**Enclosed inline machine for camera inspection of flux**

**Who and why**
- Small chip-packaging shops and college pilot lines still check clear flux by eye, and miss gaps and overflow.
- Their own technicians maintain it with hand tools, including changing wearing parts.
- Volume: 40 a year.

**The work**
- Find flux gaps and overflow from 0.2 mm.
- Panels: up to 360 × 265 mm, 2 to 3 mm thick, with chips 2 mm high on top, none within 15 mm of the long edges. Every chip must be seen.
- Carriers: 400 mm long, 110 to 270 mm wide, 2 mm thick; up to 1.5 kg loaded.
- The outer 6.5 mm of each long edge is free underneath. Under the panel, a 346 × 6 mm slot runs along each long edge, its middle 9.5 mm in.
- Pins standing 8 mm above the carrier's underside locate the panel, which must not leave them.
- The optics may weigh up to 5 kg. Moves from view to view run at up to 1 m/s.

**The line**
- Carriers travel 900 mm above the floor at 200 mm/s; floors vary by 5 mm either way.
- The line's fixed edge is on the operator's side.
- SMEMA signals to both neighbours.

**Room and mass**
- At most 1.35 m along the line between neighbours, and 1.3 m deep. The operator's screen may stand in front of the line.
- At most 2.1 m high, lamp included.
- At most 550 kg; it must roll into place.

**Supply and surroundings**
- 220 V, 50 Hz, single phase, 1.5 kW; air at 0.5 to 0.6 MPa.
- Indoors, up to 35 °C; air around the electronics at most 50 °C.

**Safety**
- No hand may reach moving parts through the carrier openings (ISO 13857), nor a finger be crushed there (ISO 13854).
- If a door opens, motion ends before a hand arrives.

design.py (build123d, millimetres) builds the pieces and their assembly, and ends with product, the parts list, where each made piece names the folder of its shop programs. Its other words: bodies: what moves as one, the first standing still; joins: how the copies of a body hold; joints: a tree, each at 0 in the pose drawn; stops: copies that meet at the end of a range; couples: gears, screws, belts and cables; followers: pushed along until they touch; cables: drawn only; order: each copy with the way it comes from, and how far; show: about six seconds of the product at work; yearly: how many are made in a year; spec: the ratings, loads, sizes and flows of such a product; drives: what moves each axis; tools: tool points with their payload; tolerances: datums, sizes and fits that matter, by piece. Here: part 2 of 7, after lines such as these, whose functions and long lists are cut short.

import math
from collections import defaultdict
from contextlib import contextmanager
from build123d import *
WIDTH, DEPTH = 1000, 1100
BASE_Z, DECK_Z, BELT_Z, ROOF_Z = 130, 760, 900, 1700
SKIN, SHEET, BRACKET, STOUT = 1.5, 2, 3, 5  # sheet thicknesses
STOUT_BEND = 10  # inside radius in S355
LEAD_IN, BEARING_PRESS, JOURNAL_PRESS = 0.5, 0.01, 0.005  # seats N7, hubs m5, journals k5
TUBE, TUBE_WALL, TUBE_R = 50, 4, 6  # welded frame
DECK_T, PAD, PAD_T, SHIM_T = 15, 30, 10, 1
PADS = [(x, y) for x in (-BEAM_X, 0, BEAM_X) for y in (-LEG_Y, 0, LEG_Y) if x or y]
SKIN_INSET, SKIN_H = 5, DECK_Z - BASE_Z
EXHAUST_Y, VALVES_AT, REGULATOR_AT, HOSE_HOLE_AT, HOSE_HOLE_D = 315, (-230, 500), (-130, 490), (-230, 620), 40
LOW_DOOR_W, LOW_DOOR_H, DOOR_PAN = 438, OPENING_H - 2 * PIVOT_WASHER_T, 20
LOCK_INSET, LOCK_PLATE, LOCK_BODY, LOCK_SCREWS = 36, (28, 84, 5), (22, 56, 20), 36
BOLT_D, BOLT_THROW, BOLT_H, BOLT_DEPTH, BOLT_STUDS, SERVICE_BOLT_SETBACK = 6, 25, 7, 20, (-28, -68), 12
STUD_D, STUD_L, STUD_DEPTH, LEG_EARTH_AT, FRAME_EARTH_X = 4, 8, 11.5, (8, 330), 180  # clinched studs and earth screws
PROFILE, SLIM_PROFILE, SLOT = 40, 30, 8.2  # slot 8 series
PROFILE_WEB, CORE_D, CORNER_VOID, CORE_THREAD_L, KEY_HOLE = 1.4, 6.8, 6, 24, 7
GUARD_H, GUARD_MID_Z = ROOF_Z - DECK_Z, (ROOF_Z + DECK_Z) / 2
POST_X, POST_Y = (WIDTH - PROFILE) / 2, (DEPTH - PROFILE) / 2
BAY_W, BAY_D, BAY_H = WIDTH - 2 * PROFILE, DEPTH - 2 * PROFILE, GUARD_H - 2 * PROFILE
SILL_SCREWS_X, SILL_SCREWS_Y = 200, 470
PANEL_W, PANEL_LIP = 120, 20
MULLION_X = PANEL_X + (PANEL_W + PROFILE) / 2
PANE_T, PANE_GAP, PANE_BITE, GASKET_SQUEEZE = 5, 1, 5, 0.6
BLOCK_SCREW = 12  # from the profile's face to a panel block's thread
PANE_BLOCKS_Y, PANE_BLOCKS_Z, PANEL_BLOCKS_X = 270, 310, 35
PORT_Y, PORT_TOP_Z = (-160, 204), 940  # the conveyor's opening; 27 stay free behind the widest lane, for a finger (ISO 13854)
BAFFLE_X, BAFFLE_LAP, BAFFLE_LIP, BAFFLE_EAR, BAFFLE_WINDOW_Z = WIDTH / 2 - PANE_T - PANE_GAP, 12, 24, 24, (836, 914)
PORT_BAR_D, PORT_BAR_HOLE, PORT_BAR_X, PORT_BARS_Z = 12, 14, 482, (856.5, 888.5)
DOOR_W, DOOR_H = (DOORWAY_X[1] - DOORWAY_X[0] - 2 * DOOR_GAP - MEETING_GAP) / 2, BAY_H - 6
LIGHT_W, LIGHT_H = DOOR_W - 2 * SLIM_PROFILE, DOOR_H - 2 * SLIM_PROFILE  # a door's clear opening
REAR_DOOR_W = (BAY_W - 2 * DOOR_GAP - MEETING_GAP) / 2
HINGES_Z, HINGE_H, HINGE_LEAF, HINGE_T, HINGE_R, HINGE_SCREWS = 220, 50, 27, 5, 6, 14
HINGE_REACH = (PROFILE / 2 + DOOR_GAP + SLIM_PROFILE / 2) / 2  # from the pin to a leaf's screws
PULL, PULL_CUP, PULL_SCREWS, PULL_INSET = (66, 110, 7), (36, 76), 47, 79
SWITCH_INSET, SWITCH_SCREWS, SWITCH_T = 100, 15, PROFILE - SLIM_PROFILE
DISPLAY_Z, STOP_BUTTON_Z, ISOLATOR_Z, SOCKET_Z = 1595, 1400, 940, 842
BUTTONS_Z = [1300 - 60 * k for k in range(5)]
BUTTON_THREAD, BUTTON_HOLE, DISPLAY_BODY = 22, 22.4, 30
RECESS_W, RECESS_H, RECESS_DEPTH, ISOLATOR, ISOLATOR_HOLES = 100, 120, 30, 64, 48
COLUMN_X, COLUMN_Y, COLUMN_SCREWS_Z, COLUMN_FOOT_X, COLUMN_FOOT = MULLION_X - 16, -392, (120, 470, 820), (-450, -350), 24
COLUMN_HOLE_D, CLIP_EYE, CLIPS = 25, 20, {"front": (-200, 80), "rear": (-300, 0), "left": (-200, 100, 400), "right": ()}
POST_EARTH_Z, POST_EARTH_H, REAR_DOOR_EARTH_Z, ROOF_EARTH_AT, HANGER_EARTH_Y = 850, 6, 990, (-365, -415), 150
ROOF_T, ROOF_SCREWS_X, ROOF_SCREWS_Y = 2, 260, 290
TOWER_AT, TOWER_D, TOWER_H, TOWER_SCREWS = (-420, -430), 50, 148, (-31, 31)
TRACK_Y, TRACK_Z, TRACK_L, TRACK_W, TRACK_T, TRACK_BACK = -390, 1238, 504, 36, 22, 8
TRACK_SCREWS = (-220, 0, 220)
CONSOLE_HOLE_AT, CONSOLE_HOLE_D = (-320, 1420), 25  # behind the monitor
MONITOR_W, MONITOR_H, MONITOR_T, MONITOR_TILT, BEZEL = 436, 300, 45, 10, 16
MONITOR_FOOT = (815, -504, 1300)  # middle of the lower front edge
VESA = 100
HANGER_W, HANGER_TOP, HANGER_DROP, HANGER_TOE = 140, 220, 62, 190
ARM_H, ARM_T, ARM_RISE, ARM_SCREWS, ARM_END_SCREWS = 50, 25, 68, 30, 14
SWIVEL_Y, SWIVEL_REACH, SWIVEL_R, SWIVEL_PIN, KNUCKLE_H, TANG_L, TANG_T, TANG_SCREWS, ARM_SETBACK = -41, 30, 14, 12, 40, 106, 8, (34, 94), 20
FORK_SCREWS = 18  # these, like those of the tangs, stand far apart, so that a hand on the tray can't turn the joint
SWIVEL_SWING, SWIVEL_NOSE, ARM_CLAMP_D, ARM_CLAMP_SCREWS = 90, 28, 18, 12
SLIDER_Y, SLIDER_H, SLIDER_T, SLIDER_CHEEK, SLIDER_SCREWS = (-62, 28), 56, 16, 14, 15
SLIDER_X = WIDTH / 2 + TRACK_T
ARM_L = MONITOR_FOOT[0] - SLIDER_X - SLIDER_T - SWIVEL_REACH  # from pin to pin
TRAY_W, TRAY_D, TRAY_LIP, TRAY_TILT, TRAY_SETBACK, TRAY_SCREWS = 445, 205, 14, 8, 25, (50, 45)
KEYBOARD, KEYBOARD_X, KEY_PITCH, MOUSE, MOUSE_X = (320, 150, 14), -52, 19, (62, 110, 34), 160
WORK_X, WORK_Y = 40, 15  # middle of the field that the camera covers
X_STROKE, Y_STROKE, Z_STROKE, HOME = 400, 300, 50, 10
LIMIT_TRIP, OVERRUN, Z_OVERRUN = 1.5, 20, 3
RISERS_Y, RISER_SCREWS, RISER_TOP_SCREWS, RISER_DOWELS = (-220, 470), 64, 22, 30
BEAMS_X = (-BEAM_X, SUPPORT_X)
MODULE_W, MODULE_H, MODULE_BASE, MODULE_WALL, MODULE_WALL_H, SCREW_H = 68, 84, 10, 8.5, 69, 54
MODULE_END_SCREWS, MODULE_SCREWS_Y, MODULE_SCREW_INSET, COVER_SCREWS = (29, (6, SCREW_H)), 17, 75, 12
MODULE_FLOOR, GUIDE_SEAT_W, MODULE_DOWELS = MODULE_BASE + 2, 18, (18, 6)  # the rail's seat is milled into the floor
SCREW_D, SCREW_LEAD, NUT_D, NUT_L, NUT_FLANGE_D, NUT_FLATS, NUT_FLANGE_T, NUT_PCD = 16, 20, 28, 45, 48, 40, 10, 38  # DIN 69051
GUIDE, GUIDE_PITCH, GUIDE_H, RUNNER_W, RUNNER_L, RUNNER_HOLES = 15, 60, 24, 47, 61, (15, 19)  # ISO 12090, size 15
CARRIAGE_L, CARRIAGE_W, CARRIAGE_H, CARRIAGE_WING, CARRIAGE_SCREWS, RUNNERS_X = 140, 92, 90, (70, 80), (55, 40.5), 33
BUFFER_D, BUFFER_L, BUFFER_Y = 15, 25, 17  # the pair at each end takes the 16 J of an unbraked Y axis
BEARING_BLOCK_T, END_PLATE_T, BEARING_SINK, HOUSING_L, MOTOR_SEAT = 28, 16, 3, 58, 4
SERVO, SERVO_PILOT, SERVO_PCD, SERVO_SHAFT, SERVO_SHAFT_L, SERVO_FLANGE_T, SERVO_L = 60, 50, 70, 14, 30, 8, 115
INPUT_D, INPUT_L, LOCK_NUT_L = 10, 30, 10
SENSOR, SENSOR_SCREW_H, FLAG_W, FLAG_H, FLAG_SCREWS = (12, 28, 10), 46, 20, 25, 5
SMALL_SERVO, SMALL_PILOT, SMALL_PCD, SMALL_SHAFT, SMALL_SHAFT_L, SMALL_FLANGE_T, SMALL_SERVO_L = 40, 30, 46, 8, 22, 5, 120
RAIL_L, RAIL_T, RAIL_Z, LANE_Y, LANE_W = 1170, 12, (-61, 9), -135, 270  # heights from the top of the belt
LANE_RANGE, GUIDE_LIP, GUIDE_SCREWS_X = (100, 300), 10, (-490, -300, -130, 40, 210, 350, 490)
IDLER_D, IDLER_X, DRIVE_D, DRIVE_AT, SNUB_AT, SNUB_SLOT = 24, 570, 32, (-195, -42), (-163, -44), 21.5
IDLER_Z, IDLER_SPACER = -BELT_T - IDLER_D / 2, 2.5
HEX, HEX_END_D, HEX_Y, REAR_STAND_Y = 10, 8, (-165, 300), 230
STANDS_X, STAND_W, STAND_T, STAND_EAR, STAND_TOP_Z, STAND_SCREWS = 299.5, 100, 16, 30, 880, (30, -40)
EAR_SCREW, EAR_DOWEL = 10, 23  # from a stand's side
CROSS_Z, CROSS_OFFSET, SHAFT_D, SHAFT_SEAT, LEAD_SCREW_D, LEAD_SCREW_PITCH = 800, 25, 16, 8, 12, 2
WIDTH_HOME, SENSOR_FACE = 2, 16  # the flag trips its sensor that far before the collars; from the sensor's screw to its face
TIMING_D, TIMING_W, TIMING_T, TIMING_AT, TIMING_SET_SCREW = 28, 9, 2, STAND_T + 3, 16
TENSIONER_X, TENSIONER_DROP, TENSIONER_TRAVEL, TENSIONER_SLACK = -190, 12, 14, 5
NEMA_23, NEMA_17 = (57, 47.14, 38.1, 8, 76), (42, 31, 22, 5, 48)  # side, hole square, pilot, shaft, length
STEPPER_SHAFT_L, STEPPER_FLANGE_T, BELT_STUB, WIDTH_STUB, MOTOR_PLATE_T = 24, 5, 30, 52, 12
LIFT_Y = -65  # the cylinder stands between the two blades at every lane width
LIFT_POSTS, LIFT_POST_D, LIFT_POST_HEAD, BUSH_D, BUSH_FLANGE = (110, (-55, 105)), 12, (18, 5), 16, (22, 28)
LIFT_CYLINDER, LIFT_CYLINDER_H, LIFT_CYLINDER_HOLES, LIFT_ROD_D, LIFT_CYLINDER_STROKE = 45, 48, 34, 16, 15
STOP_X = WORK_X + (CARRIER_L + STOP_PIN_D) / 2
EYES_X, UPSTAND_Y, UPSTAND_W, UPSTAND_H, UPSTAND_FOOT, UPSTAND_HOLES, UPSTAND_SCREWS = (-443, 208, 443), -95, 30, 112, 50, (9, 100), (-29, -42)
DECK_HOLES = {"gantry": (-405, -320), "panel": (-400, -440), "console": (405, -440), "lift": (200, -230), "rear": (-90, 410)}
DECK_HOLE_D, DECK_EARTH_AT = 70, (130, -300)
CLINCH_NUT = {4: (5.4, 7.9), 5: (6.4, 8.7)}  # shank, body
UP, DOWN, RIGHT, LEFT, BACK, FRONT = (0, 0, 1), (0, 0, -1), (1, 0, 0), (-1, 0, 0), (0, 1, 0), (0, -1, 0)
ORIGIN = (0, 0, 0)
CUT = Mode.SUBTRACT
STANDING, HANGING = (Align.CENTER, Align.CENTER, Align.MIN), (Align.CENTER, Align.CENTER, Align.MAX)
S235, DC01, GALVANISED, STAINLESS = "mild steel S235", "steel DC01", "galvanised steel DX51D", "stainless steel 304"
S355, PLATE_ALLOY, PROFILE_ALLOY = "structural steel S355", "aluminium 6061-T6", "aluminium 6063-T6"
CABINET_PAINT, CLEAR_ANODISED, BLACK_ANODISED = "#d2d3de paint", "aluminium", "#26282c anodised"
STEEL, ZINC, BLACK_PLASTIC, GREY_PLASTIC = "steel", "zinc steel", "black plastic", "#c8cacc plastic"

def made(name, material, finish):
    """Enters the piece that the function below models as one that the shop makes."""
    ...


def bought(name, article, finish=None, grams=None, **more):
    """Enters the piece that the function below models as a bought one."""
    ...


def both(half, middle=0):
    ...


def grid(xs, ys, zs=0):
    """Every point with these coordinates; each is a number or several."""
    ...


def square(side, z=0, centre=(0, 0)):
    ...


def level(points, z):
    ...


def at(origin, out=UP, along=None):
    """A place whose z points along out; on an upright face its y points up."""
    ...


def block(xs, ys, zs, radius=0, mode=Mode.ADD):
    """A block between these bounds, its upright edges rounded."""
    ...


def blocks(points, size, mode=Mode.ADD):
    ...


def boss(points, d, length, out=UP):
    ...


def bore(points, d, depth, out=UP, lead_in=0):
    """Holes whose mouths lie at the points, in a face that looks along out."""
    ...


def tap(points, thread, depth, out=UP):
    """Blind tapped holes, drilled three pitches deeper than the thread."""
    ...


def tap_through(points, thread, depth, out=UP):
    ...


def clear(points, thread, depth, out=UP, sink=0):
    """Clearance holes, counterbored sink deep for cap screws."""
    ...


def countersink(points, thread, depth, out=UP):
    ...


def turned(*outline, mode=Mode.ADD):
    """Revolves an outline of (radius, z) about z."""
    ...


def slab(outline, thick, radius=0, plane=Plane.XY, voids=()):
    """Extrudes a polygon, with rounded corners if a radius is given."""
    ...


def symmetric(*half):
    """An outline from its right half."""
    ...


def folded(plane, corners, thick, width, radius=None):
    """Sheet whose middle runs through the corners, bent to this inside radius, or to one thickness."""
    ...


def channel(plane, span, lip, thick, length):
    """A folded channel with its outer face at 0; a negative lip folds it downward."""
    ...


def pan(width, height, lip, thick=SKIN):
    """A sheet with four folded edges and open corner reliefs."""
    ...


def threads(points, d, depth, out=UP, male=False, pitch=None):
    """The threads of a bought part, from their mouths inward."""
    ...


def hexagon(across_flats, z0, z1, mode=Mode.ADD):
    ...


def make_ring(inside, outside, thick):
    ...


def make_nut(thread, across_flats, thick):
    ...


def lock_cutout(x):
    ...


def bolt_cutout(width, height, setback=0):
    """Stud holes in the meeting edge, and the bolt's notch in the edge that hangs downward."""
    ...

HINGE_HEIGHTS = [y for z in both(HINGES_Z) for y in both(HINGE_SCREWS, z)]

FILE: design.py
@bought("Post cap", "end cap for 40 x 40 profile", GREY_PLASTIC, 6)
def make_post_cap():
    with BuildPart() as cap:
        block(both(PROFILE / 2), both(PROFILE / 2), (0, 3), 2)
        boss([ORIGIN], CORE_D + 0.08, 10, DOWN)
    return cap.part


ROOF_SCREWS = grid(both(ROOF_SCREWS_X), both(POST_Y), ROOF_T) + grid(both(POST_X), both(ROOF_SCREWS_Y), ROOF_T)


@made("Roof", DC01, "#f4f4f6 paint")
def make_roof():
    x, y, notch = WIDTH / 2 - SKIN_INSET, DEPTH / 2 - SKIN_INSET, PROFILE + 1 - SKIN_INSET
    with BuildPart() as roof:
        slab(symmetric((x - notch, -y), (x - notch, notch - y), (x, notch - y), (x, y - notch), (x - notch, y - notch), (x - notch, y)), ROOF_T, 2)
        clear(ROOF_SCREWS, 5, ROOF_T)
        bore([(*TOWER_AT, ROOF_T)], 14, ROOF_T)
        bore([(*ROOF_EARTH_AT, ROOF_T)], STUD_D, ROOF_T)
        bore(grid([TOWER_AT[0] + x for x in TOWER_SCREWS], TOWER_AT[1], ROOF_T), CLINCH_NUT[4][0], ROOF_T)
    return roof.part


@bought("Signal tower", "three-colour LED signal tower lamp with buzzer, 50 mm, 24 V 3 W", "#b9bcc8 plastic", 260)
def make_signal_tower():
    r = TOWER_D / 2
    with BuildPart() as tower:
        block(both(37), both(18), (0, 8), 12)
        turned((0, 8), (11, 8), (11, 24), (13, 26), (13, 44), (10, 46), (10, 56), (r - 3, 68), (r, 78), (r, TOWER_H - 4), (r - 4, TOWER_H), (0, TOWER_H))
        clear(grid(TOWER_SCREWS, 0, 8), 4, 8)
    return tower.part


PANE_SCREWS = grid(both(PANE_BLOCKS_Y), both(BAY_H / 2 - BLOCK_SCREW), PANE_T) + grid(both(BAY_D / 2 - BLOCK_SCREW), both(PANE_BLOCKS_Z), PANE_T)


def side_pane(with_console):
    y, z, port = BAY_D / 2 - PANE_GAP, BAY_H / 2 - PANE_GAP, PORT_TOP_Z - GUARD_MID_Z
    with BuildPart() as pane:
        slab([(-y, -z), (PORT_Y[0], -z), (PORT_Y[0], port), (PORT_Y[1], port), (PORT_Y[1], -z), (y, -z), (y, z), (-y, z)], PANE_T, 4)
        clear(PANE_SCREWS, 6, PANE_T)  # a size up, so that the pane can grow
        if with_console:
            clear(grid(TRACK_Y, [TRACK_Z + z - GUARD_MID_Z for z in TRACK_SCREWS], PANE_T), 6, PANE_T)
            bore([(CONSOLE_HOLE_AT[0], CONSOLE_HOLE_AT[1] - GUARD_MID_Z, PANE_T)], CONSOLE_HOLE_D, PANE_T)
    return pane.part


@made("Right pane", "PC", "#adaec8 plastic")
def make_right_pane():
    return side_pane(with_console=True)


@made("Left pane", "PC", "#adaec8 plastic")
def make_left_pane():
    return side_pane(with_console=False)


PORT_W, PORT_MID_Y = PORT_Y[1] - PORT_Y[0], sum(PORT_Y) / 2
BAFFLE_W, BAFFLE_Z = PORT_W + 2 * BAFFLE_LAP, DECK_Z + PROFILE
PORT_BAR_L = BAFFLE_W - 2 * SHEET
BAFFLE_SCREWS = grid(both(BAFFLE_W / 2 + BAFFLE_EAR - 10), SHEET, BAFFLE_X - POST_X)


def port_bar_screws(out):
    return grid(out[0] * BAFFLE_W / 2, [z - BAFFLE_Z for z in PORT_BARS_Z], BAFFLE_X - PORT_BAR_X)


@made("Port baffle", DC01, "#1c1c1e paint")
def make_port_baffle():
    # Stands on the sill, and shuts the port above and below the rails
    mid, window = SHEET / 2, [z - BAFFLE_Z for z in BAFFLE_WINDOW_Z]
    with BuildPart() as baffle:
        folded(Plane.YZ, [(mid, BAFFLE_LIP), (mid, mid), (BAFFLE_LIP, mid)], SHEET, BAFFLE_W + 2 * BAFFLE_EAR)
        block(both(BAFFLE_W / 2 - 2 * SHEET - 0.5), (BAFFLE_LIP / 2, PORT_TOP_Z + BAFFLE_LAP - BAFFLE_Z), (0, SHEET))
        channel(Plane.XZ.offset(-sum(window) / 2), BAFFLE_W, BAFFLE_LIP, SHEET, window[1] - window[0])
        # A lip over the window keeps the slot above the upper bar under 20, aslant too; the cut runs higher at its ends, to relieve the bend
        block(both(PORT_W / 2), (window[0], window[1] + 2 * SHEET + 0.5), (0, SHEET), 2, CUT)
        folded(Plane.YZ, [(window[1] + mid, BAFFLE_LIP), (window[1] + mid, mid), (window[1] + BAFFLE_LIP, mid)], SHEET, PORT_W - 4 * SHEET)
        clear(BAFFLE_SCREWS, 5, SHEET, BACK)
        for out in (LEFT, RIGHT):
            clear(port_bar_screws(out), 5, SHEET, out)
    return baffle.part


@made("Port bar", "free-cutting steel 11SMnPb30", "blackened steel")
def make_port_bar():
    # Passes freely through both rails; it is unscrewed and drawn back to change a belt
    with BuildPart() as bar:
        Cylinder(PORT_BAR_D / 2, PORT_BAR_L)
        for out in (UP, DOWN):
            tap(grid(0, 0, out[2] * PORT_BAR_L / 2), 5, 12, out)
    return bar.part


PULL_X = PULL_INSET - DOOR_W / 2  # from the middle of a door that is hinged at +x


@made("Door pane", "PC", "#bcc4d0 clear")
def make_door_pane():
    with BuildPart() as pane:
        block(both(LIGHT_W / 2 + PANE_BITE), both(LIGHT_H / 2 + PANE_BITE), (0, PANE_T))
        block(both(PULL_CUP[0] / 2 + 0.3, PULL_X), both(PULL_CUP[1] / 2 + 0.3), (0, PANE_T), 4, CUT)
        clear(grid(PULL_X, both(PULL_SCREWS), PANE_T), 3, PANE_T)
    return pane.part


@bought("Pane gasket", "U gasket for slot 8 and a 5 mm pane", "grey rubber", 70, material="rubber EPDM")
def make_pane_gasket():
    with BuildPart() as gasket:
        Box(LIGHT_W + 2 * PANE_BITE + 2, LIGHT_H + 2 * PANE_BITE + 2, SLOT + GASKET_SQUEEZE)
        Box(LIGHT_W + 2 * PANE_BITE, LIGHT_H + 2 * PANE_BITE, PANE_T, mode=CUT)
        Box(LIGHT_W, LIGHT_H, SLOT + GASKET_SQUEEZE, mode=CUT)
    return gasket.part


@bought("Door pull", "recessed door pull 66 x 110", "white plastic", 45, threads=threads(grid(0, both(PULL_SCREWS)), 3, 6, DOWN))
def make_door_pull():
    with BuildPart() as pull:
        block(both(PULL[0] / 2), both(PULL[1] / 2), (0, PULL[2]), 5)
        chamfer(pull.edges().group_by(Axis.Z)[-1], 2)
        block(both(PULL_CUP[0] / 2), both(PULL_CUP[1] / 2), (-16, 0), 4)
        block(both(PULL_CUP[0] / 2 - 4), both(PULL_CUP[1] / 2 - 3), (-14, PULL[2]), 3, CUT)
        bore(grid(0, both(PULL_SCREWS)), 3, 6, DOWN)
    return pull.part


HINGE = "butt hinge 54 x 50 for slot 8 profile"


def hinge_screws(side):
    return grid(side * HINGE_REACH, both(HINGE_SCREWS), HINGE_T - HINGE_R)


def hinge_leaf(side, knuckles):
    """The pin lies along y; the leaf reaches to that side of x."""
    block((side * (HINGE_R + 0.5), side * HINGE_LEAF), both(HINGE_H / 2), (-HINGE_R, HINGE_T - HINGE_R), 2)
    for start, end in knuckles:
        boss(grid(0, start), 2 * HINGE_R - 1, end - start, BACK)
        block((0, side * (HINGE_R + 3)), (start, end), (0.8 - HINGE_R, HINGE_T - HINGE_R))
    countersink(hinge_screws(side), 5, HINGE_T)


@bought("Hinge post leaf", HINGE, ZINC, 45)
def make_hinge_post_leaf():
    with BuildPart() as leaf:
        hinge_leaf(1, [(-HINGE_H / 2, -11), (11, HINGE_H / 2)])
        boss(grid(0, -HINGE_H / 2), 5, HINGE_H, BACK)
    return leaf.part


@bought("Hinge door leaf", HINGE, ZINC, 40)
def make_hinge_door_leaf():
    with BuildPart() as leaf:
        hinge_leaf(-1, [both(10.95)])
        bore(grid(0, HINGE_H / 2), 5.1, HINGE_H, BACK)
    return leaf.part


REAR_HINGE_NUTS = grid((REAR_DOOR_W - SLIM_PROFILE) / 2, HINGE_HEIGHTS)


def rear_door_stud(up):
    return REAR_DOOR_W / 2, up * (REAR_DOOR_EARTH_Z - GUARD_MID_Z), -STUD_DEPTH


def rear_door(with_lock):
    # Steel service doors, hinged at their +x edge; the plain one hangs turned half round
    up = 1 if with_lock else -1
    top = up * (DOOR_H - SLIM_PROFILE) / 2
    with BuildPart() as door:
        pan(REAR_DOOR_W, DOOR_H, -DOOR_PAN)
        bore(REAR_HINGE_NUTS, CLINCH_NUT[5][0], SKIN)
        bore([rear_door_stud(up)], STUD_D, SKIN, RIGHT)
        clear(grid(both(SWITCH_SCREWS, SWITCH_INSET - REAR_DOOR_W / 2), top), 5, SKIN)
        if with_lock:
            lock_cutout(LOCK_INSET - REAR_DOOR_W / 2)
        else:
            bolt_cutout(REAR_DOOR_W, DOOR_H, SERVICE_BOLT_SETBACK)
    return door.part


@made("Rear door", DC01, CABINET_PAINT)
def make_rear_door():
    return rear_door(with_lock=False)


@made("Rear lock door", DC01, CABINET_PAINT)
def make_rear_lock_door():
    return rear_door(with_lock=True)


@bought("Door switch", "coded safety door switch with 30 N holding magnet, two channels, 24 V", "yellow plastic", 70)
def make_door_switch():
    with BuildPart() as switch:
        block(both(25), (-50, 10), (0, SWITCH_T), 3)
        clear(grid(both(SWITCH_SCREWS), 0, SWITCH_T), 5, SWITCH_T)
    return switch.part


@bought("Switch magnet", "coded magnet for a door switch, flat", "yellow plastic", 25)
def make_switch_magnet():
    with BuildPart() as magnet:
        block(both(25), both(10), (0, SWITCH_T), 3)
        clear(grid(both(SWITCH_SCREWS), 0, SWITCH_T), 5, SWITCH_T, sink=5.2)
    return magnet.part


@bought("Tall switch magnet", "coded magnet for a door switch, on a spacer", "yellow plastic", 55, threads=threads(grid(both(SWITCH_SCREWS), 0), 5, 10, DOWN))
def make_tall_switch_magnet():
    with BuildPart() as magnet:
        block(both(25), both(10), (0, PROFILE - SKIN), 3)
        bore(grid(both(SWITCH_SCREWS), 0), 5, 10, DOWN)
    return magnet.part


# ================================================================ Button panel
PANEL_SCREWS = grid(both(PANEL_BLOCKS_X), both(BAY_H / 2 - BLOCK_SCREW))
PANEL_EARTH_AT = ((PANEL_W - 1) / 2, BUTTONS_Z[-2] - GUARD_MID_Z, -STUD_DEPTH)


@made("Button panel", DC01, "#c4c2ca paint")
def make_button_panel():
    with BuildPart() as panel:
        channel(Plane.XZ, PANEL_W - 1, -PANEL_LIP, SKIN, BAY_H - 1)
        bore(grid(0, [z - GUARD_MID_Z for z in (STOP_BUTTON_Z, *BUTTONS_Z, SOCKET_Z)]), BUTTON_HOLE, SKIN)
        block(both(DISPLAY_BODY / 2 + 0.2), both(DISPLAY_BODY / 2 + 0.2, DISPLAY_Z - GUARD_MID_Z), (-SKIN, 0), 1, CUT)
        block(both(RECESS_W / 2), both(RECESS_H / 2, ISOLATOR_Z - GUARD_MID_Z), (-SKIN, 0), 2, CUT)
        clear(PANEL_SCREWS, 5, SKIN)
        bore([PANEL_EARTH_AT], STUD_D, SKIN, RIGHT)
    return panel.part


COLUMN_HOLES = grid(MULLION_X, SKIN - BAY_D / 2, COLUMN_SCREWS_Z)
COLUMN_FOOT_HOLES = grid((COLUMN_FOOT_X[0] + 15, COLUMN_FOOT_X[1] - 15), COLUMN_Y + COLUMN_FOOT - 10, SKIN)
COLUMN_OUTLETS = {RIGHT: (COLUMN_X, CLIP_EYE - BAY_D / 2, GUARD_H - PROFILE / 2), BACK: (CLIP_EYE - BAY_W / 2, COLUMN_Y, GUARD_H - PROFILE / 2)}


@made("Column cover", GALVANISED, ZINC)
def make_column_cover():
    # Walls the isolator, the buttons' backs and their wiring off from the work chamber, from deck to roof
    mid, top, pane = SKIN / 2, GUARD_H - PANE_GAP, PANE_T + PANE_GAP - WIDTH / 2
    x, front, back, hem = COLUMN_X - mid, mid - BAY_D / 2, COLUMN_Y - mid, 2 * SKIN + 0.5
    with BuildPart() as cover:
        folded(Plane.XY.offset((top + hem) / 2), [(2 * MULLION_X - COLUMN_X, front), (x, front), (x, back), (pane, back)], SKIN, top - hem)
        folded(Plane.YZ.offset(sum(COLUMN_FOOT_X) / 2), [(back, COLUMN_FOOT), (back, mid), (COLUMN_Y + COLUMN_FOOT, mid)], SKIN, COLUMN_FOOT_X[1] - COLUMN_FOOT_X[0])
        for z in (0, GUARD_H):  # sill and head rail
            block((pane, PANE_GAP - BAY_W / 2), both(SKIN, back), both(PROFILE + PANE_GAP, z), mode=CUT)
        clear(COLUMN_HOLES, 5, SKIN, BACK)
        clear(COLUMN_FOOT_HOLES, 5, SKIN)
        for out, mouth in COLUMN_OUTLETS.items():
            bore([mouth], COLUMN_HOLE_D, SKIN, out)
    return cover.part


@made("Isolator recess", DC01, "#c4c2ca paint")
def make_isolator_recess():
    with BuildPart() as recess:
        pan(RECESS_W + 2 * SKIN, RECESS_H + 2 * SKIN, RECESS_DEPTH)
        bore(grid(0, 0, SKIN), 12, SKIN)
        clear(square(ISOLATOR_HOLES, SKIN), 4, SKIN)
    return recess.part


HANDLE, ISOLATOR_PLATE_T = "lockable isolator handle, red on a yellow plate", 8


@bought("Isolator plate", HANDLE, "#c9a227 plastic", 30)
def make_isolator_plate():
    with BuildPart() as plate:
        block(both(ISOLATOR / 2), both(ISOLATOR / 2), (0, ISOLATOR_PLATE_T), 5)
        Hole(4)
        clear(square(ISOLATOR_HOLES, ISOLATOR_PLATE_T), 4, ISOLATOR_PLATE_T)
    return plate.part


@bought("Isolator knob", HANDLE, "#c4161c plastic", 25)
def make_isolator_knob():
    # Its square shaft turns the switch's cam; it is drawn round
    with BuildPart() as knob:
        turned((0, -20), (5, -20), (5, -ISOLATOR_PLATE_T - 0.1), (3.95, -ISOLATOR_PLATE_T - 0.1), (3.95, 0), (27, 0), (27, 10), (24, 14), (0, 14))
        block(both(7), both(27), (8, 32), 6)
    return knob.part


@bought("Isolator", "main switch with terminal shrouds and an earth terminal, two poles, 230 V 25 A", BLACK_PLASTIC, 160, threads=threads(square(ISOLATOR_HOLES), 4, 10))
def make_isolator():
    with BuildPart() as switch:
        block(both(30), both(30), (-50, 0), 3)
        bore([ORIGIN], 10.2, 12)
        bore(square(ISOLATOR_HOLES), 4, 10)
    return switch.part


NECK = threads([ORIGIN], BUTTON_THREAD, 14, male=True, pitch=1)
BUTTON_BODY_L = 40


def panel_neck(length=BUTTON_BODY_L):
    """The threaded neck and the body of a fitting for a 22 mm panel hole."""
    boss([ORIGIN], BUTTON_THREAD, 14, DOWN)
    boss([ORIGIN], 19, length, DOWN)


# The buttons' plungers, like the fans' rotors, are drawn in one with their cases
@bought("Push button", "push button switch 22 mm, lit, 24 V", "stainless steel", 40, threads=NECK)
def make_push_button():
    with BuildPart() as button:
        turned((0, 0), (15, 0), (15, 7), (13.5, 9), (11.5, 9), (11.5, 7), (11, 7), (11, 10), (0, 11))
        panel_neck()
    return button.part


@bought("Stop button", "emergency stop switch 22 mm, 40 mm mushroom, two break contacts", "#d81e32 plastic", 70, threads=NECK)
def make_stop_button():
    with BuildPart() as button:
        turned((0, 0), (15, 0), (15, 12), (10, 14), (10, 22), (20, 22), (20, 34), (0, 34))
        fillet(button.edges().group_by(Axis.Z)[-1], 8)
        panel_neck()
    return button.part


@bought("USB socket", "panel USB socket 22 mm", "#4a4a52 plastic", 25, threads=NECK)
def make_usb_socket():
    with BuildPart() as socket:
        block(both(13), both(15), (0, 3), 3)
        panel_neck()
        block(both(6.5), both(3), (-8, 3), mode=CUT)
    return socket.part


@bought("Mains gland", "cable gland M22 for 10 mm cord", BLACK_PLASTIC, 15, threads=NECK)
def make_mains_gland():
    with BuildPart() as gland:
        hexagon(27, 0, 5)
        turned((0, 5), (12, 5), (12, 18), (8, 23), (0, 23))
        panel_neck(14)
        Hole(5)
    return gland.part


@bought("Line socket", "keyed circular panel socket 22 mm, six poles, for the SMEMA signals", ZINC, 30, threads=NECK)
def make_line_socket():
    with BuildPart() as socket:
        turned((0, 0), (14, 0), (14, 3), (11, 3), (11, 12), (9, 12), (9, 3), (0, 3))
        block(both(1), (7, 10), (3, 12))
        panel_neck()
    return socket.part


@bought("Network socket", "panel RJ45 socket 22 mm", "#4a4a52 plastic", 25, threads=NECK)
def make_network_socket():
    with BuildPart() as socket:
        boss([ORIGIN], 28, 3)
        panel_neck()
        block(both(5.95), both(4.1), (-12, 3), mode=CUT)  # IEC 60603-7
    return socket.part


@bought("Ring nut", "panel nut M22 x 1", ZINC, 8, threads=threads(grid(0, 0, 4), BUTTON_THREAD, 4, pitch=1))
def make_ring_nut():
    return make_nut(BUTTON_THREAD, 27, 4)


@bought("Pressure display", "digital air pressure switch 30 x 30 with panel clips, 24 V", "#6fd6cf plastic", 45)
def make_pressure_display():
    half = DISPLAY_BODY / 2
    with BuildPart() as display:
        block(both(half + 3), both(half + 3), (0, 4), 2)
        block(both(12), (-3, 12), (3.5, 4), mode=CUT)
        boss(grid((-9, 0, 9), -10, 4), 5, 1)
        block(both(half), both(half), (-BUTTON_BODY_L, 0), 1)
        slab(symmetric((half, -10), (half + 0.8, -SKIN)), 10, plane=Plane.XZ.offset(-5))
    return display.part


# ================================================================ Console
TRACK_LIP = 3
TRACK_SECTION = symmetric((TRACK_W / 2, 0), (TRACK_W / 2, TRACK_T - 1), (TRACK_W / 2 - 1, TRACK_T), (5, TRACK_T), (5, TRACK_T - TRACK_LIP), (8, TRACK_T - TRACK_LIP), (8, TRACK_BACK))


@made("Console track", PROFILE_ALLOY, "#1d6584 anodised")
def make_console_track():
    with BuildPart() as track:
        slab(TRACK_SECTION, TRACK_L, plane=Plane.XY.offset(-TRACK_L / 2))
        clear(grid(0, TRACK_BACK, TRACK_SCREWS), 5, TRACK_BACK, BACK)
    return track.part


SCREEN = at(MONITOR_FOOT, FRONT) * Rot(-MONITOR_TILT, 0, 0)  # x to the right, y up the screen, z toward the viewer
HANGER_AT = SCREEN * Pos(0, 0, -MONITOR_T)
HANGER_SEAT = HANGER_AT * Pos(0, ARM_RISE, -STOUT)
SLIDER_AT = at((SLIDER_X, TRACK_Y, HANGER_SEAT.position.Z), RIGHT)
WALL_PIN = Pos(MONITOR_FOOT[0] - ARM_L, TRACK_Y + SWIVEL_Y, HANGER_SEAT.position.Z)
MONITOR_PIN = WALL_PIN * Pos(ARM_L, ARM_T + TANG_T) * Rot(0, 0, 90)
ARM_AT = WALL_PIN * at((0, (ARM_T + TANG_T) / 2, 0), FRONT)
FORK_FLANGE = MONITOR_PIN.inverse() * HANGER_SEAT
FLANGE_HOLES = grid(both(ARM_SCREWS), both(ARM_END_SCREWS))
ARM_END_HOLES = grid(SWIVEL_Y, both(FORK_SCREWS), -SLIDER_CHEEK)
TOE_AT = Pos(0, -HANGER_DROP, -STOUT / 2) * Rot(MONITOR_TILT + TRAY_TILT - 90, 0, 0)  # in the hanger: the toe runs along -y
TRAY_ON_TOE = TOE_AT * Pos(0, -TRAY_SETBACK - TRAY_D / 2, STOUT / 2)
TRAY_HOLES = grid(both(TRAY_SCREWS[0]), both(TRAY_SCREWS[1]))
VESA_HOLES = square(VESA, 0, (0, MONITOR_H / 2))  # VESA 100


@made("Console slider", PLATE_ALLOY, "#7b7f8c anodised")
def make_console_slider():
    with BuildPart() as slider:
        block(SLIDER_Y, both(SLIDER_H / 2), (-SLIDER_CHEEK, SLIDER_T), 4)
        block(both(TRACK_W / 2 + 0.3), both(SLIDER_H / 2), (-SLIDER_CHEEK, 0), mode=CUT)
        clear(grid(0, both(SLIDER_SCREWS), SLIDER_T), 5, SLIDER_T)
        clear(ARM_END_HOLES, 8, SLIDER_CHEEK + SLIDER_T, DOWN, sink=10)
    return slider.part


@made("Console arm", PLATE_ALLOY, "#7b7f8c anodised")
def make_console_arm():
    with BuildPart() as arm:
        block((ARM_SETBACK, ARM_L - ARM_SETBACK), both(ARM_H / 2), both(ARM_T / 2))
        tap(grid(TANG_SCREWS, 0, ARM_T / 2), 8, 15)
        tap(grid([ARM_L - x for x in TANG_SCREWS], 0, -ARM_T / 2), 8, 15, DOWN)
        tap(grid(both(ARM_CLAMP_SCREWS, ARM_L / 2), ARM_H / 2), 4, 8, BACK)
    return arm.part


@bought("Arm cable clamp", "stand-off cable clamp for an 18 mm bundle", BLACK_PLASTIC, 9)
def make_arm_cable_clamp():
    # Holds the console's leads between the two swivels, behind the monitor
    eye = CONSOLE_HOLE_AT[1] - WALL_PIN.position.Z - ARM_H / 2
    with BuildPart() as clamp:
        block(both(ARM_CLAMP_SCREWS + 6), both(8), (0, BRACKET), 3)
        block(both(5), both(5), (0, eye))
        boss([(-5, 0, eye)], ARM_CLAMP_D + 6, 10, RIGHT)
        bore([(5, 0, eye)], ARM_CLAMP_D, 10, RIGHT)
        clear(grid(both(ARM_CLAMP_SCREWS), 0, BRACKET), 4, BRACKET)
    return clamp.part


WALL_SWIVEL = "torque hinge for a monitor arm, 12 mm pin, 5 N m of friction, stops at 0 and 90 degrees"
MONITOR_SWIVEL = WALL_SWIVEL + ", with a flange at 10 degrees"  # the monitor's tilt is fixed
FORK_HOLES, TANG_HOLES = grid(-SWIVEL_REACH, 0, both(FORK_SCREWS)), grid(TANG_SCREWS, -TANG_T / 2)


def swivel_fork(reach, tang):
    """The pin lies along z, the fork's back that far toward -x, and the knuckle's tang at that angle."""
    block((-reach, 0), both(SWIVEL_R), both(SLIDER_H / 2))
    boss(grid(0, 0, -SLIDER_H / 2), 2 * SWIVEL_R, SLIDER_H)
    with Locations(Rot(0, 0, tang)):  # two noses on each cheek meet the arm, and end its swing
        Box(ARM_SETBACK, SWIVEL_R, SLIDER_H, align=(Align.MIN, Align.MIN, Align.CENTER))
        Box(TANG_T, SWIVEL_NOSE, SLIDER_H, align=(Align.CENTER, Align.MAX, Align.CENTER))
    block((-SWIVEL_R - 2, SWIVEL_NOSE), both(SWIVEL_NOSE), both(KNUCKLE_H / 2 + 0.05), mode=CUT)
    boss(grid(0, 0, -SLIDER_H / 2), SWIVEL_PIN, SLIDER_H)


@bought("Wall fork", WALL_SWIVEL, "#7b7f8c paint", 290, threads=threads(FORK_HOLES, 8, 12, LEFT))
def make_wall_fork():
    with BuildPart() as fork:
        swivel_fork(SWIVEL_REACH, 0)
        bore(FORK_HOLES, 8, 12, LEFT)
    return fork.part


FLANGE_MOUTHS = [(FORK_FLANGE * Pos(p)).position for p in FLANGE_HOLES]


@bought("Monitor fork", MONITOR_SWIVEL, "#7b7f8c paint", 620, threads=threads(FLANGE_MOUTHS, 6, TANG_T, Plane(FORK_FLANGE).z_dir))
def make_monitor_fork():
    with BuildPart() as fork:
        swivel_fork(SWIVEL_REACH + TANG_T, 90)
        with Locations(FORK_FLANGE):
            Box(2 * ARM_SCREWS + 20, ARM_H, TANG_T, align=HANGING)
            bore(FLANGE_HOLES, 6, TANG_T)
    return fork.part


@bought("Wall knuckle", WALL_SWIVEL, "#7b7f8c paint", 375)
@bought("Monitor knuckle", MONITOR_SWIVEL, "#7b7f8c paint", 375)
def make_knuckle():
    with BuildPart() as knuckle:
        Cylinder(SWIVEL_R, KNUCKLE_H)
        block((0, TANG_L), both(TANG_T / 2), both(KNUCKLE_H / 2))
        Hole(SWIVEL_PIN / 2 + 0.025)
        clear(TANG_HOLES, 8, TANG_T, FRONT)
    return knuckle.part


@made("Console hanger", S355, "#45464f paint")
def make_console_hanger():
    corner, toe = TOE_AT.position, (TOE_AT * Pos(0, -HANGER_TOE, 0)).position
    with BuildPart() as hanger:
        folded(Plane.YZ, [(HANGER_TOP, corner.Z), (corner.Y, corner.Z), (toe.Y, toe.Z)], STOUT, HANGER_W, STOUT_BEND)
        clear(VESA_HOLES, 4, STOUT)
        clear(grid(both(ARM_SCREWS), both(ARM_END_SCREWS, ARM_RISE)), 6, STOUT)
        tap_through(grid(0, HANGER_EARTH_Y), 4, STOUT)
        with Locations(*[TRAY_ON_TOE * Pos(p) for p in TRAY_HOLES]):
            Cylinder(2, STOUT, align=HANGING, mode=CUT)  # tapped M4
    return hanger.part


@made("Keyboard tray", S355, "#7d8796 paint")
def make_keyboard_tray():
    with BuildPart() as tray:
        pan(TRAY_W, TRAY_D, TRAY_LIP, SHEET)
        clear(level(TRAY_HOLES, SHEET), 4, SHEET)
    return tray.part


MONITOR = "19 inch monitor with USB hub, VESA 100, 230 V 20 W"
GLASS = (both(MONITOR_W / 2 - BEZEL), (2 * BEZEL - 4, MONITOR_H - BEZEL))


@bought("Monitor", MONITOR, "#4b4860 plastic", 2300, threads=threads(level(VESA_HOLES, -MONITOR_T), 4, 10, DOWN))
def make_monitor():
    with BuildPart() as monitor:
        block(both(MONITOR_W / 2), (0, MONITOR_H), (-24, 0), 8)
        fillet(monitor.edges().group_by(Axis.Z)[0], 6)
        block(both(150), both(105, MONITOR_H / 2), (6 - MONITOR_T, -24), 25)
        block(both(62), both(58, MONITOR_H / 2), (-MONITOR_T, -24), 6)
        block(*GLASS, (-4, 0), mode=CUT)
        bore(level(VESA_HOLES, -MONITOR_T), 4, 10, DOWN)
    return monitor.part


@bought("Monitor screen", MONITOR, "#1238e8 plastic", 600)
def make_monitor_screen():
    with BuildPart() as screen:
        block(*GLASS, (-4, -2))
    return screen.part


@bought("Keyboard", "compact USB keyboard", "#a4adbd plastic", 420)
def make_keyboard():
    length, width, height = KEYBOARD
    with BuildPart() as keyboard:
        block(both(length / 2), both(width / 2), (3, height), 6)
        boss(grid(both(length / 2 - 15), both(width / 2 - 12)), 12, 3)
        with Locations((0, 0, height)), GridLocations(KEY_PITCH, KEY_PITCH, 16, 6):
            Box(KEY_PITCH - 3, KEY_PITCH - 3, 4, align=STANDING)
    return keyboard.part


@bought("Mouse", "USB mouse", "#e4eaf8 plastic", 90)
def make_mouse():
    width, length, height = MOUSE
    with BuildPart() as mouse:
        with BuildSketch():
            SlotOverall(length, width, rotation=90)
        extrude(amount=height)
        fillet(mouse.edges().group_by(Axis.Z)[-1], 22)
        fillet(mouse.edges().group_by(Axis.Z)[0], 3)
        boss([(-3, 24, height - 7)], 18, 6, RIGHT)
    return mouse.part


# ================================================================ Deck
RISERS = [(x, y) for x in BEAMS_X for y in RISERS_Y]
LIFT_POST_PLACES = grid(both(LIFT_POSTS[0]), LIFT_POSTS[1])
LIFT_CYLINDER_SCREWS = [(s, s) for s in both(LIFT_CYLINDER_HOLES / 2)]
FRONT_STAND_Y = LANE_Y - RAIL_T  # the inner face, as of the rear stand
BELT_MOTOR_Y = HEX_Y[1] + BELT_STUB + 1 + STEPPER_SHAFT_L
WIDTH_MOTOR_Y = REAR_STAND_Y + WIDTH_STUB + 1 + STEPPER_SHAFT_L
TENSIONER_Y = REAR_STAND_Y + TIMING_AT + 1 - IDLER_SPACER
SHAFT_BLOCK_W, BELT_PLATE_W, WIDTH_PLATE_W = 36, 62, 46
WIDTH_SENSOR_AT = (STANDS_X - SENSOR_FACE, LANE_Y + LANE_RANGE[1] + RAIL_T + STAND_T / 2 + FLAG_H - FLAG_SCREWS - WIDTH_HOME)


def ear_screws(width, middle=0):
    return both(width / 2 + EAR_SCREW, middle)


def ear_dowels(width, middle=0):
    return both(width / 2 + EAR_DOWEL, middle)

@made("Deck", S235, "nickel")
def make_deck():
    def top(points):
        return level(points, DECK_T)

    stands = [(STAND_W, x, (FRONT_STAND_Y - STAND_T / 2, REAR_STAND_Y + STAND_T / 2)) for x in both(STANDS_X)]
    stands += [(SHAFT_BLOCK_W, DRIVE_AT[0], (HEX_Y[0] - STAND_T / 2, HEX_Y[1] + STAND_T / 2))]
    stands += [(BELT_PLATE_W, DRIVE_AT[0], BELT_MOTOR_Y - MOTOR_PLATE_T / 2)]
    stands += [(WIDTH_PLATE_W, STANDS_X + CROSS_OFFSET, WIDTH_MOTOR_Y - MOTOR_PLATE_T / 2)]
    with BuildPart() as deck:
        block(both(WIDTH / 2 - SKIN - 0.5), both(DEPTH / 2 - SKIN - 0.5), (0, DECK_T), TUBE_R)
        bore(top(DECK_HOLES.values()), DECK_HOLE_D, DECK_T)
        countersink(top(PADS), 10, DECK_T)
        tap_through(top(grid(both(SILL_SCREWS_X), both(POST_Y)) + grid(both(POST_X), both(SILL_SCREWS_Y))), 8, DECK_T)
        tap_through(top([p for x, y in RISERS for p in grid(both(RISER_SCREWS, x), y)]), 8, DECK_T)
        bore(top([p for x, y in RISERS for p in grid(both(RISER_DOWELS, x), y)]), 6, DECK_T, lead_in=LEAD_IN)
        tap_through(top([p for width, x, y in stands for p in grid(ear_screws(width, x), y)]), 6, DECK_T)
        bore(top([p for width, x, y in stands for p in grid(ear_dowels(width, x), y)]), 6, DECK_T, lead_in=LEAD_IN)
        tap_through(top(COLUMN_FOOT_HOLES), 5, DECK_T)
        tap_through(top(grid((*EYES_X, STOP_X), [UPSTAND_Y + y for y in UPSTAND_SCREWS])), 5, DECK_T)
        tap_through(top(grid(TENSIONER_X, [TENSIONER_Y + y for y in UPSTAND_SCREWS])), 5, DECK_T)
        tap_through(top([WIDTH_SENSOR_AT]), 3, DECK_T)
        tap_through(top([DECK_EARTH_AT]), 4, DECK_T)
        with Locations((WORK_X, LIFT_Y)):
            tap_through(top(LIFT_CYLINDER_SCREWS), 5, DECK_T)
            bore(top(LIFT_POST_PLACES), BUSH_D, DECK_T, lead_in=LEAD_IN)
    return deck.part


def grommet(hole, thick):
    r = hole / 2
    lip = r + (3 if thick > SKIN else 1.5)
    with BuildPart() as ring:
        turned((r - 2, -2), (lip, -2), (lip, 0), (r, 0), (r, thick), (lip, thick), (lip, thick + 2), (r - 2, thick + 2))
    return ring.part


@bought("Deck grommet", "rubber grommet for a 70 mm hole", "black rubber", 15, material="rubber")
def make_deck_grommet():
    return grommet(DECK_HOLE_D, DECK_T)


@bought("Pane grommet", "rubber grommet for a 25 mm hole", "black rubber", 3, material="rubber")
def make_pane_grommet():
    return grommet(CONSOLE_HOLE_D, PANE_T)


@bought("Column grommet", "rubber grommet for a 25 mm hole in 1.5 mm sheet", "black rubber", 2, material="rubber")
def make_column_grommet():
    return grommet(COLUMN_HOLE_D, SKIN)


@bought("Hose grommet", "rubber grommet for a 40 mm hole", "black rubber", 4, material="rubber")
def make_hose_grommet():
    return grommet(HOSE_HOLE_D, SKIN)


# ================================================================ Bearings, motors and couplings
BEARINGS = {"625": (5, 16, 5), "608": (8, 22, 7), "6000": (10, 26, 8), "6803": (17, 26, 5), "7001": (12, 28, 16)}  # bore, outside, width


def race(number):
    inside, outside, _ = BEARINGS[number]
    return inside + 0.32 * (outside - inside)


def make_inner_ring(number):
    return make_ring(BEARINGS[number][0], race(number), BEARINGS[number][2])


def make_outer_ring(number):
    return make_ring(race(number) + 0.6, *BEARINGS[number][1:])


def bearing_seat(mouth, number, thick, through, tight=BEARING_PRESS):
    """A seat as deep as the bearing, with a shoulder that touches the outer ring only."""
    bore([mouth], through, thick)
    bore([mouth], BEARINGS[number][1] - tight, BEARINGS[number][2], lead_in=LEAD_IN)


def on_circle(pcd, z=0, centre=(0, 0)):
    """Four holes at 45 degrees on a bolt circle."""
    return square(pcd / math.sqrt(2), z, centre)


def servo_plugs(side, length):
    """Where the power and the encoder lead meet a servo motor."""
    return [(0, side / 2 + 14, z) for z in (-length / 2, 14 - length)]


def servo_stator(side, pilot, pcd, shaft, flange, length, thread):
    with BuildPart() as stator:
        Box(side, side, length, align=HANGING)
        chamfer(stator.edges().filter_by(Axis.Z), 0.33 * side)
        block(both(side / 2), both(side / 2), (-flange, 0), 3)
        boss([ORIGIN], pilot - 0.02, 2.5)
        blocks([(0, side / 2 + 7, z - 9) for _, _, z in servo_plugs(side, length)], (13, 14, 18))
        bore(grid(0, 0, 2.5), shaft + 0.1, length - 15)
        bore(grid(0, 0, -18), side / 2 + 1, length - 58)
        clear(on_circle(pcd), thread, flange)
    return stator.part


def rotor(side, shaft, shaft_length, length, core):
    with BuildPart() as spindle:
        boss(grid(0, 0, shaft_length), shaft, shaft_length + length, DOWN)
        chamfer(spindle.edges().sort_by(Axis.Z)[-1], LEAD_IN)
        boss(grid(0, 0, -core[0]), side / 2, core[1], DOWN)
    return spindle.part


SERVO_400 = "AC servo motor 400 W, 220 V 2.6 A, 3000 rpm, 1.27 N m, 17-bit encoder"
SERVO_100 = "AC servo motor 100 W, 220 V 1.1 A, 3000 rpm, 0.32 N m, 17-bit encoder, 24 V spring-applied brake"


@bought("Servo stator", SERVO_400, BLACK_ANODISED, 950)
def make_servo_stator():
    return servo_stator(SERVO, SERVO_PILOT, SERVO_PCD, SERVO_SHAFT, SERVO_FLANGE_T, SERVO_L, 5)


@bought("Servo rotor", SERVO_400, STEEL, 350)
def make_servo_rotor():
    return rotor(SERVO, SERVO_SHAFT, SERVO_SHAFT_L, SERVO_L - 20, (18.1, SERVO_L - 58.2))


@bought("Z servo stator", SERVO_100, BLACK_ANODISED, 560)
def make_z_servo_stator():
    return servo_stator(SMALL_SERVO, SMALL_PILOT, SMALL_PCD, SMALL_SHAFT, SMALL_FLANGE_T, SMALL_SERVO_L, 4)


@bought("Z servo rotor", SERVO_100, STEEL, 160)
def make_z_servo_rotor():
    return rotor(SMALL_SERVO, SMALL_SHAFT, SMALL_SHAFT_L, SMALL_SERVO_L - 20, (18.1, SMALL_SERVO_L - 58.2))


SERVO_COUPLING, SMALL_COUPLING, COLLAR = (30, 32), (24, 22), (32, 10)  # diameter, length


def pinch_screws(d, heights, x=3):
    """Where the M3 screws of a slit hub bear."""
    return grid(x, d / 2 - 4.5, heights)


def pinch_threads(d, heights):
    return threads(pinch_screws(d, heights, -0.5), 3, 8, RIGHT)


def slit_hub(d, z0, z1):
    block(both(0.5), (0, d / 2), (z0, z1), mode=CUT)
    clear(pinch_screws(d, (z0 + z1) / 2, d / 2), 3, d / 2, RIGHT, sink=d / 2 - 3)
    bore(pinch_screws(d, (z0 + z1) / 2, 0), 3, d / 2, RIGHT)


def hub_middles(size):
    return both(size[1] / 4 + 1)


def coupling(size, driven, motor):
    """Two clamping hubs and a disc pack or sliding disc; the motor's shaft enters from below."""
    d, length = size
    with BuildPart() as hubs:
        Cylinder(d / 2 - 2, length)
        for out, shaft in ((UP, driven), (DOWN, motor)):
            end = out[2] * length / 2
            boss(grid(0, 0, 2 * out[2]), d, length / 2 - 2, out)
            bore(grid(0, 0, end), shaft, length / 2, out)
            slit_hub(d, 2 * out[2], end)
    return hubs.part


@bought("Servo coupling", "clamping disc coupling 30 x 32, bores 10 and 14", CLEAR_ANODISED, 55, threads=pinch_threads(SERVO_COUPLING[0], hub_middles(SERVO_COUPLING)))
def make_servo_coupling():
    return coupling(SERVO_COUPLING, INPUT_D, SERVO_SHAFT)


@bought("Small coupling", "clamping disc coupling 24 x 22, bores 8 and 8", CLEAR_ANODISED, 22, threads=pinch_threads(SMALL_COUPLING[0], hub_middles(SMALL_COUPLING)))
def make_small_coupling():
    return coupling(SMALL_COUPLING, 8, 8)


@bought("Belt coupling", "clamping Oldham coupling 24 x 22, bores 8 and 8", CLEAR_ANODISED, 22, threads=pinch_threads(SMALL_COUPLING[0], hub_middles(SMALL_COUPLING)))
def make_belt_coupling():
    return coupling(SMALL_COUPLING, HEX_END_D, NEMA_23[3])


@bought("Width coupling", "clamping Oldham coupling 24 x 22, bores 8 and 5", CLEAR_ANODISED, 22, threads=pinch_threads(SMALL_COUPLING[0], hub_middles(SMALL_COUPLING)))
def make_width_coupling():
    return coupling(SMALL_COUPLING, 8, NEMA_17[3])


# ================================================================ Screw modules for X and Y
def module_length(stroke):
    return stroke + CARRIAGE_L + NUT_FLANGE_T + 2 * (BUFFER_L + OVERRUN)


def module_screws(stroke, z=0):
    reach = module_length(stroke) / 2 - MODULE_SCREW_INSET
    return grid((-reach, 0, reach), both(MODULE_SCREWS_Y), z)


def guide_screws(stroke, z=0):
    count = round(module_length(stroke) / GUIDE_PITCH)
    return grid([(k - (count - 1) / 2) * GUIDE_PITCH for k in range(count)], 0, z)


def sensor_stations(stroke):
    """Limit, home and limit."""
    limit = (stroke + FLAG_W) / 2 + LIMIT_TRIP
    return [x - NUT_FLANGE_T / 2 for x in (-limit, (stroke - FLAG_W) / 2 - HOME, limit)]


def cover_screws(stroke):
    half = module_length(stroke) / 2
    return grid((-half - BEARING_BLOCK_T / 2, half + END_PLATE_T / 2), both(COVER_SCREWS), SHEET)


def module_section(stock=0):
    """Outline and voids of the extrusion, with that much to mill off its underside."""
    outer, inner = MODULE_W / 2, MODULE_W / 2 - MODULE_WALL
    outline = symmetric((outer, -stock), (outer, MODULE_WALL_H - 1), (outer - 1, MODULE_WALL_H), (inner, MODULE_WALL_H), (inner, MODULE_FLOOR))
    voids = [[(s * (inner + 2.5), 14), (s * (outer - 2.5), 14), (s * (outer - 2.5), 40), (s * (inner + 2.5), 40)] for s in (-1, 1)]
    return outline, voids


GUIDE_SEAT = (GUIDE / 2 - GUIDE_SEAT_W, GUIDE / 2)


def module_body(stroke):
    """The rail lies against the +y flank of its seat; dowels put the end pieces, and so the screw, in line with it."""
    half = module_length(stroke) / 2
    outline, voids = module_section()
    with BuildPart() as body:
        slab(outline, 2 * half, plane=Plane.YZ.offset(-half), voids=voids)
        block(both(half), GUIDE_SEAT, (MODULE_BASE, MODULE_FLOOR), mode=CUT)
        clear(module_screws(stroke, MODULE_FLOOR), 5, MODULE_FLOOR, sink=MODULE_FLOOR - MODULE_BASE + 5.5)
        tap_through(guide_screws(stroke, MODULE_BASE), 4, MODULE_BASE)
        for out in (LEFT, RIGHT):
            tap(grid(out[0] * half, both(MODULE_END_SCREWS[0]), MODULE_END_SCREWS[1]), 4, 14, out)
            bore(grid(out[0] * half, both(MODULE_DOWELS[0]), MODULE_DOWELS[1]), 6, 12, out, LEAD_IN)
        tap_through(grid(sensor_stations(stroke), -MODULE_W / 2, SENSOR_SCREW_H), 3, MODULE_WALL, FRONT)
    return body.part


@made("Y module body", PROFILE_ALLOY, CLEAR_ANODISED)
def make_y_module_body():
    return module_body(Y_STROKE)


@made("X module body", PROFILE_ALLOY, CLEAR_ANODISED)
def make_x_module_body():
    return module_body(X_STROKE)


def module_cover(stroke):
    half = module_length(stroke) / 2
    with BuildPart() as cover:
        block((-half - BEARING_BLOCK_T, half + END_PLATE_T), both(MODULE_W / 2), (0, SHEET), 2)
        clear(cover_screws(stroke), 3, SHEET)
    return cover.part


@made("Y module cover", "aluminium 5052-H32", BLACK_ANODISED)
def make_y_module_cover():
    return module_cover(Y_STROKE)


@made("X module cover", "aluminium 5052-H32", BLACK_ANODISED)
def make_x_module_cover():
    return module_cover(X_STROKE)


def guide_section(play=0):
    side = GUIDE / 2 + play
    return symmetric((side, 0), (side, 6), (side - 2, 8), (side - 2, 9), (side, 11), (side, GUIDE + play))


def guide_rail(stroke):
    length = module_length(stroke) - 20
    with BuildPart() as rail:
        slab(guide_section(), length, plane=Plane.YZ.offset(-length / 2))
        clear(guide_screws(stroke, GUIDE), 4, GUIDE, sink=6)
    return rail.part


@bought("Y guide rail", "linear guide rail HGR15 x 520", STEEL, 755)
def make_y_guide_rail():
    return guide_rail(Y_STROKE)


@bought("X guide rail", "linear guide rail HGR15 x 620", STEEL, 900)
def make_x_guide_rail():
    return guide_rail(X_STROKE)


def runner_holes(middles, z):
    return [p for x in middles for p in grid(both(RUNNER_HOLES[0], x), both(RUNNER_HOLES[1]), z)]


@bought("Guide block", "sealed linear ball guide block HGW15CC", STEEL, 170, threads=threads(runner_holes([0], GUIDE_H), 5, 11))
def make_guide_block():
    with BuildPart() as runner:
        block(both(RUNNER_L / 2), both(17), (4.3, GUIDE_H - 1))
        block(both(20), both(RUNNER_W / 2), (GUIDE_H - 11, GUIDE_H))
        with BuildSketch(Plane.YZ):
            Polygon(*guide_section(0.03), align=None)
        extrude(amount=RUNNER_L, both=True, mode=CUT)
        bore(runner_holes([0], GUIDE_H), 5, 11)
    return runner.part


BALL_SCREW = "ball screw 1620 with flanged nut, C5, ends machined"
FIXED_SHOULDER = BEARING_BLOCK_T - BEARING_SINK - BEARINGS["7001"][2]
FLOATING_SHOULDER = END_PLATE_T - BEARINGS["6000"][2] - 1


def ball_screw(stroke):
    """Along z, from the outer face of the fixed bearings; the ball track is drawn plain"""
    journal, _, seat = BEARINGS["7001"]
    end = seat + FIXED_SHOULDER + module_length(stroke) + FLOATING_SHOULDER
    with BuildPart() as spindle:
        boss(grid(0, 0, -INPUT_L), INPUT_D, INPUT_L + end + BEARINGS["6000"][2] + 1)
        chamfer(spindle.edges().filter_by(GeomType.CIRCLE), LEAD_IN)
        boss(grid(0, 0, -LOCK_NUT_L - 2), journal, LOCK_NUT_L + 2 + end)
        boss(grid(0, 0, seat), SCREW_D, end - seat - 3)
    return spindle.part


LOCK_THREAD = threads(grid(0, 0, 2), 12, LOCK_NUT_L + 4, male=True, pitch=1)


@bought("Y ball screw", BALL_SCREW, STEEL, 865, threads=LOCK_THREAD)
def make_y_ball_screw():
    return ball_screw(Y_STROKE)


@bought("X ball screw", BALL_SCREW, STEEL, 1005, threads=LOCK_THREAD)
def make_x_ball_screw():
    return ball_screw(X_STROKE)


@bought("Ball nut", BALL_SCREW, STEEL, 230)
def make_ball_nut():
    with BuildPart() as nut:
        boss([ORIGIN], NUT_FLANGE_D, NUT_FLANGE_T)
        Box(NUT_FLANGE_D + 2, NUT_FLATS, NUT_FLANGE_T, align=STANDING, mode=Mode.INTERSECT)
        boss([ORIGIN], NUT_D - 0.02, NUT_L, DOWN)
        Hole(SCREW_D / 2 + 0.05)
        clear(on_circle(NUT_PCD, NUT_FLANGE_T), 5, NUT_FLANGE_T)
    return nut.part


@bought("Bearing lock nut", "precision lock nut M12 x 1", "blackened steel", 15, threads=threads(grid(0, 0, LOCK_NUT_L), 12, LOCK_NUT_L, pitch=1))
def make_bearing_lock_nut():
    with BuildPart() as nut:
        boss([ORIGIN], 17, 2)
        hexagon(19, 2, LOCK_NUT_L)
        Hole(6)
    return nut.part


@bought("Buffer", "cellular polyurethane buffer 15 x 25 with M4 stud, 9 J at 70% squeeze", "#c98a1e plastic", 5, threads=threads([ORIGIN], 4, 6, male=True))
def make_buffer():
    with BuildPart() as buffer:
        boss([ORIGIN], BUFFER_D, BUFFER_L)
        boss([ORIGIN], 4, 6, DOWN)
    return buffer.part


CARRIAGE_FLOOR = MODULE_BASE + GUIDE_H
FLAG_H_ON_CARRIAGE = sum(CARRIAGE_WING) / 2


def carriage_screws(z):
    return grid(both(CARRIAGE_SCREWS[0]), both(CARRIAGE_SCREWS[1]), z)


def carriage_dowels(z):
    return grid(0, both(CARRIAGE_SCREWS[1]), z)


@made("Carriage", PLATE_ALLOY, CLEAR_ANODISED)
def make_carriage():
    along = both(CARRIAGE_L / 2)
    with BuildPart() as carriage:
        block(along, both(MODULE_W / 2 - MODULE_WALL - 1), (CARRIAGE_FLOOR, CARRIAGE_WING[0]))
        block(along, both(CARRIAGE_W / 2), (CARRIAGE_WING[0], CARRIAGE_H))
        block(along, both(MODULE_W / 2 + 1), (CARRIAGE_WING[1], CARRIAGE_H), mode=CUT)
        bore([(along[1], 0, SCREW_H)], SCREW_D + 4, CARRIAGE_L, RIGHT)
        bore([(along[1], 0, SCREW_H)], NUT_D, NUT_L + 1, RIGHT, LEAD_IN)
        tap([(along[1], y, z) for y, z, _ in on_circle(NUT_PCD, 0, (0, SCREW_H))], 5, 12, RIGHT)
        clear(runner_holes(both(RUNNERS_X), CARRIAGE_WING[1]), 5, CARRIAGE_WING[1] - CARRIAGE_FLOOR, sink=5)
        tap_through(carriage_screws(CARRIAGE_H), 5, CARRIAGE_H - CARRIAGE_WING[0])
        bore(carriage_dowels(CARRIAGE_H), 4, CARRIAGE_H - CARRIAGE_WING[0], lead_in=LEAD_IN)
        tap(grid(both(FLAG_SCREWS), -CARRIAGE_W / 2, FLAG_H_ON_CARRIAGE), 3, 8, FRONT)
    return carriage.part


def module_end(thick):
    """What the two end pieces share; the screw lies along z, and z = 0 meets the body."""
    block(both(MODULE_W / 2), (0.5 - SCREW_H, MODULE_H - SCREW_H), (0, thick))
    clear(module_end_screws(thick), 4, thick, sink=4.5)
    tap(grid(both(COVER_SCREWS), MODULE_H - SCREW_H, thick / 2), 3, 8, BACK)
    tap(grid(both(BUFFER_Y), 0), 4, 8, DOWN)
    for z, out in ((thick, UP), (0, DOWN)):
        bore(grid(both(MODULE_DOWELS[0]), MODULE_DOWELS[1] - SCREW_H, z), 6, thick, out, LEAD_IN)
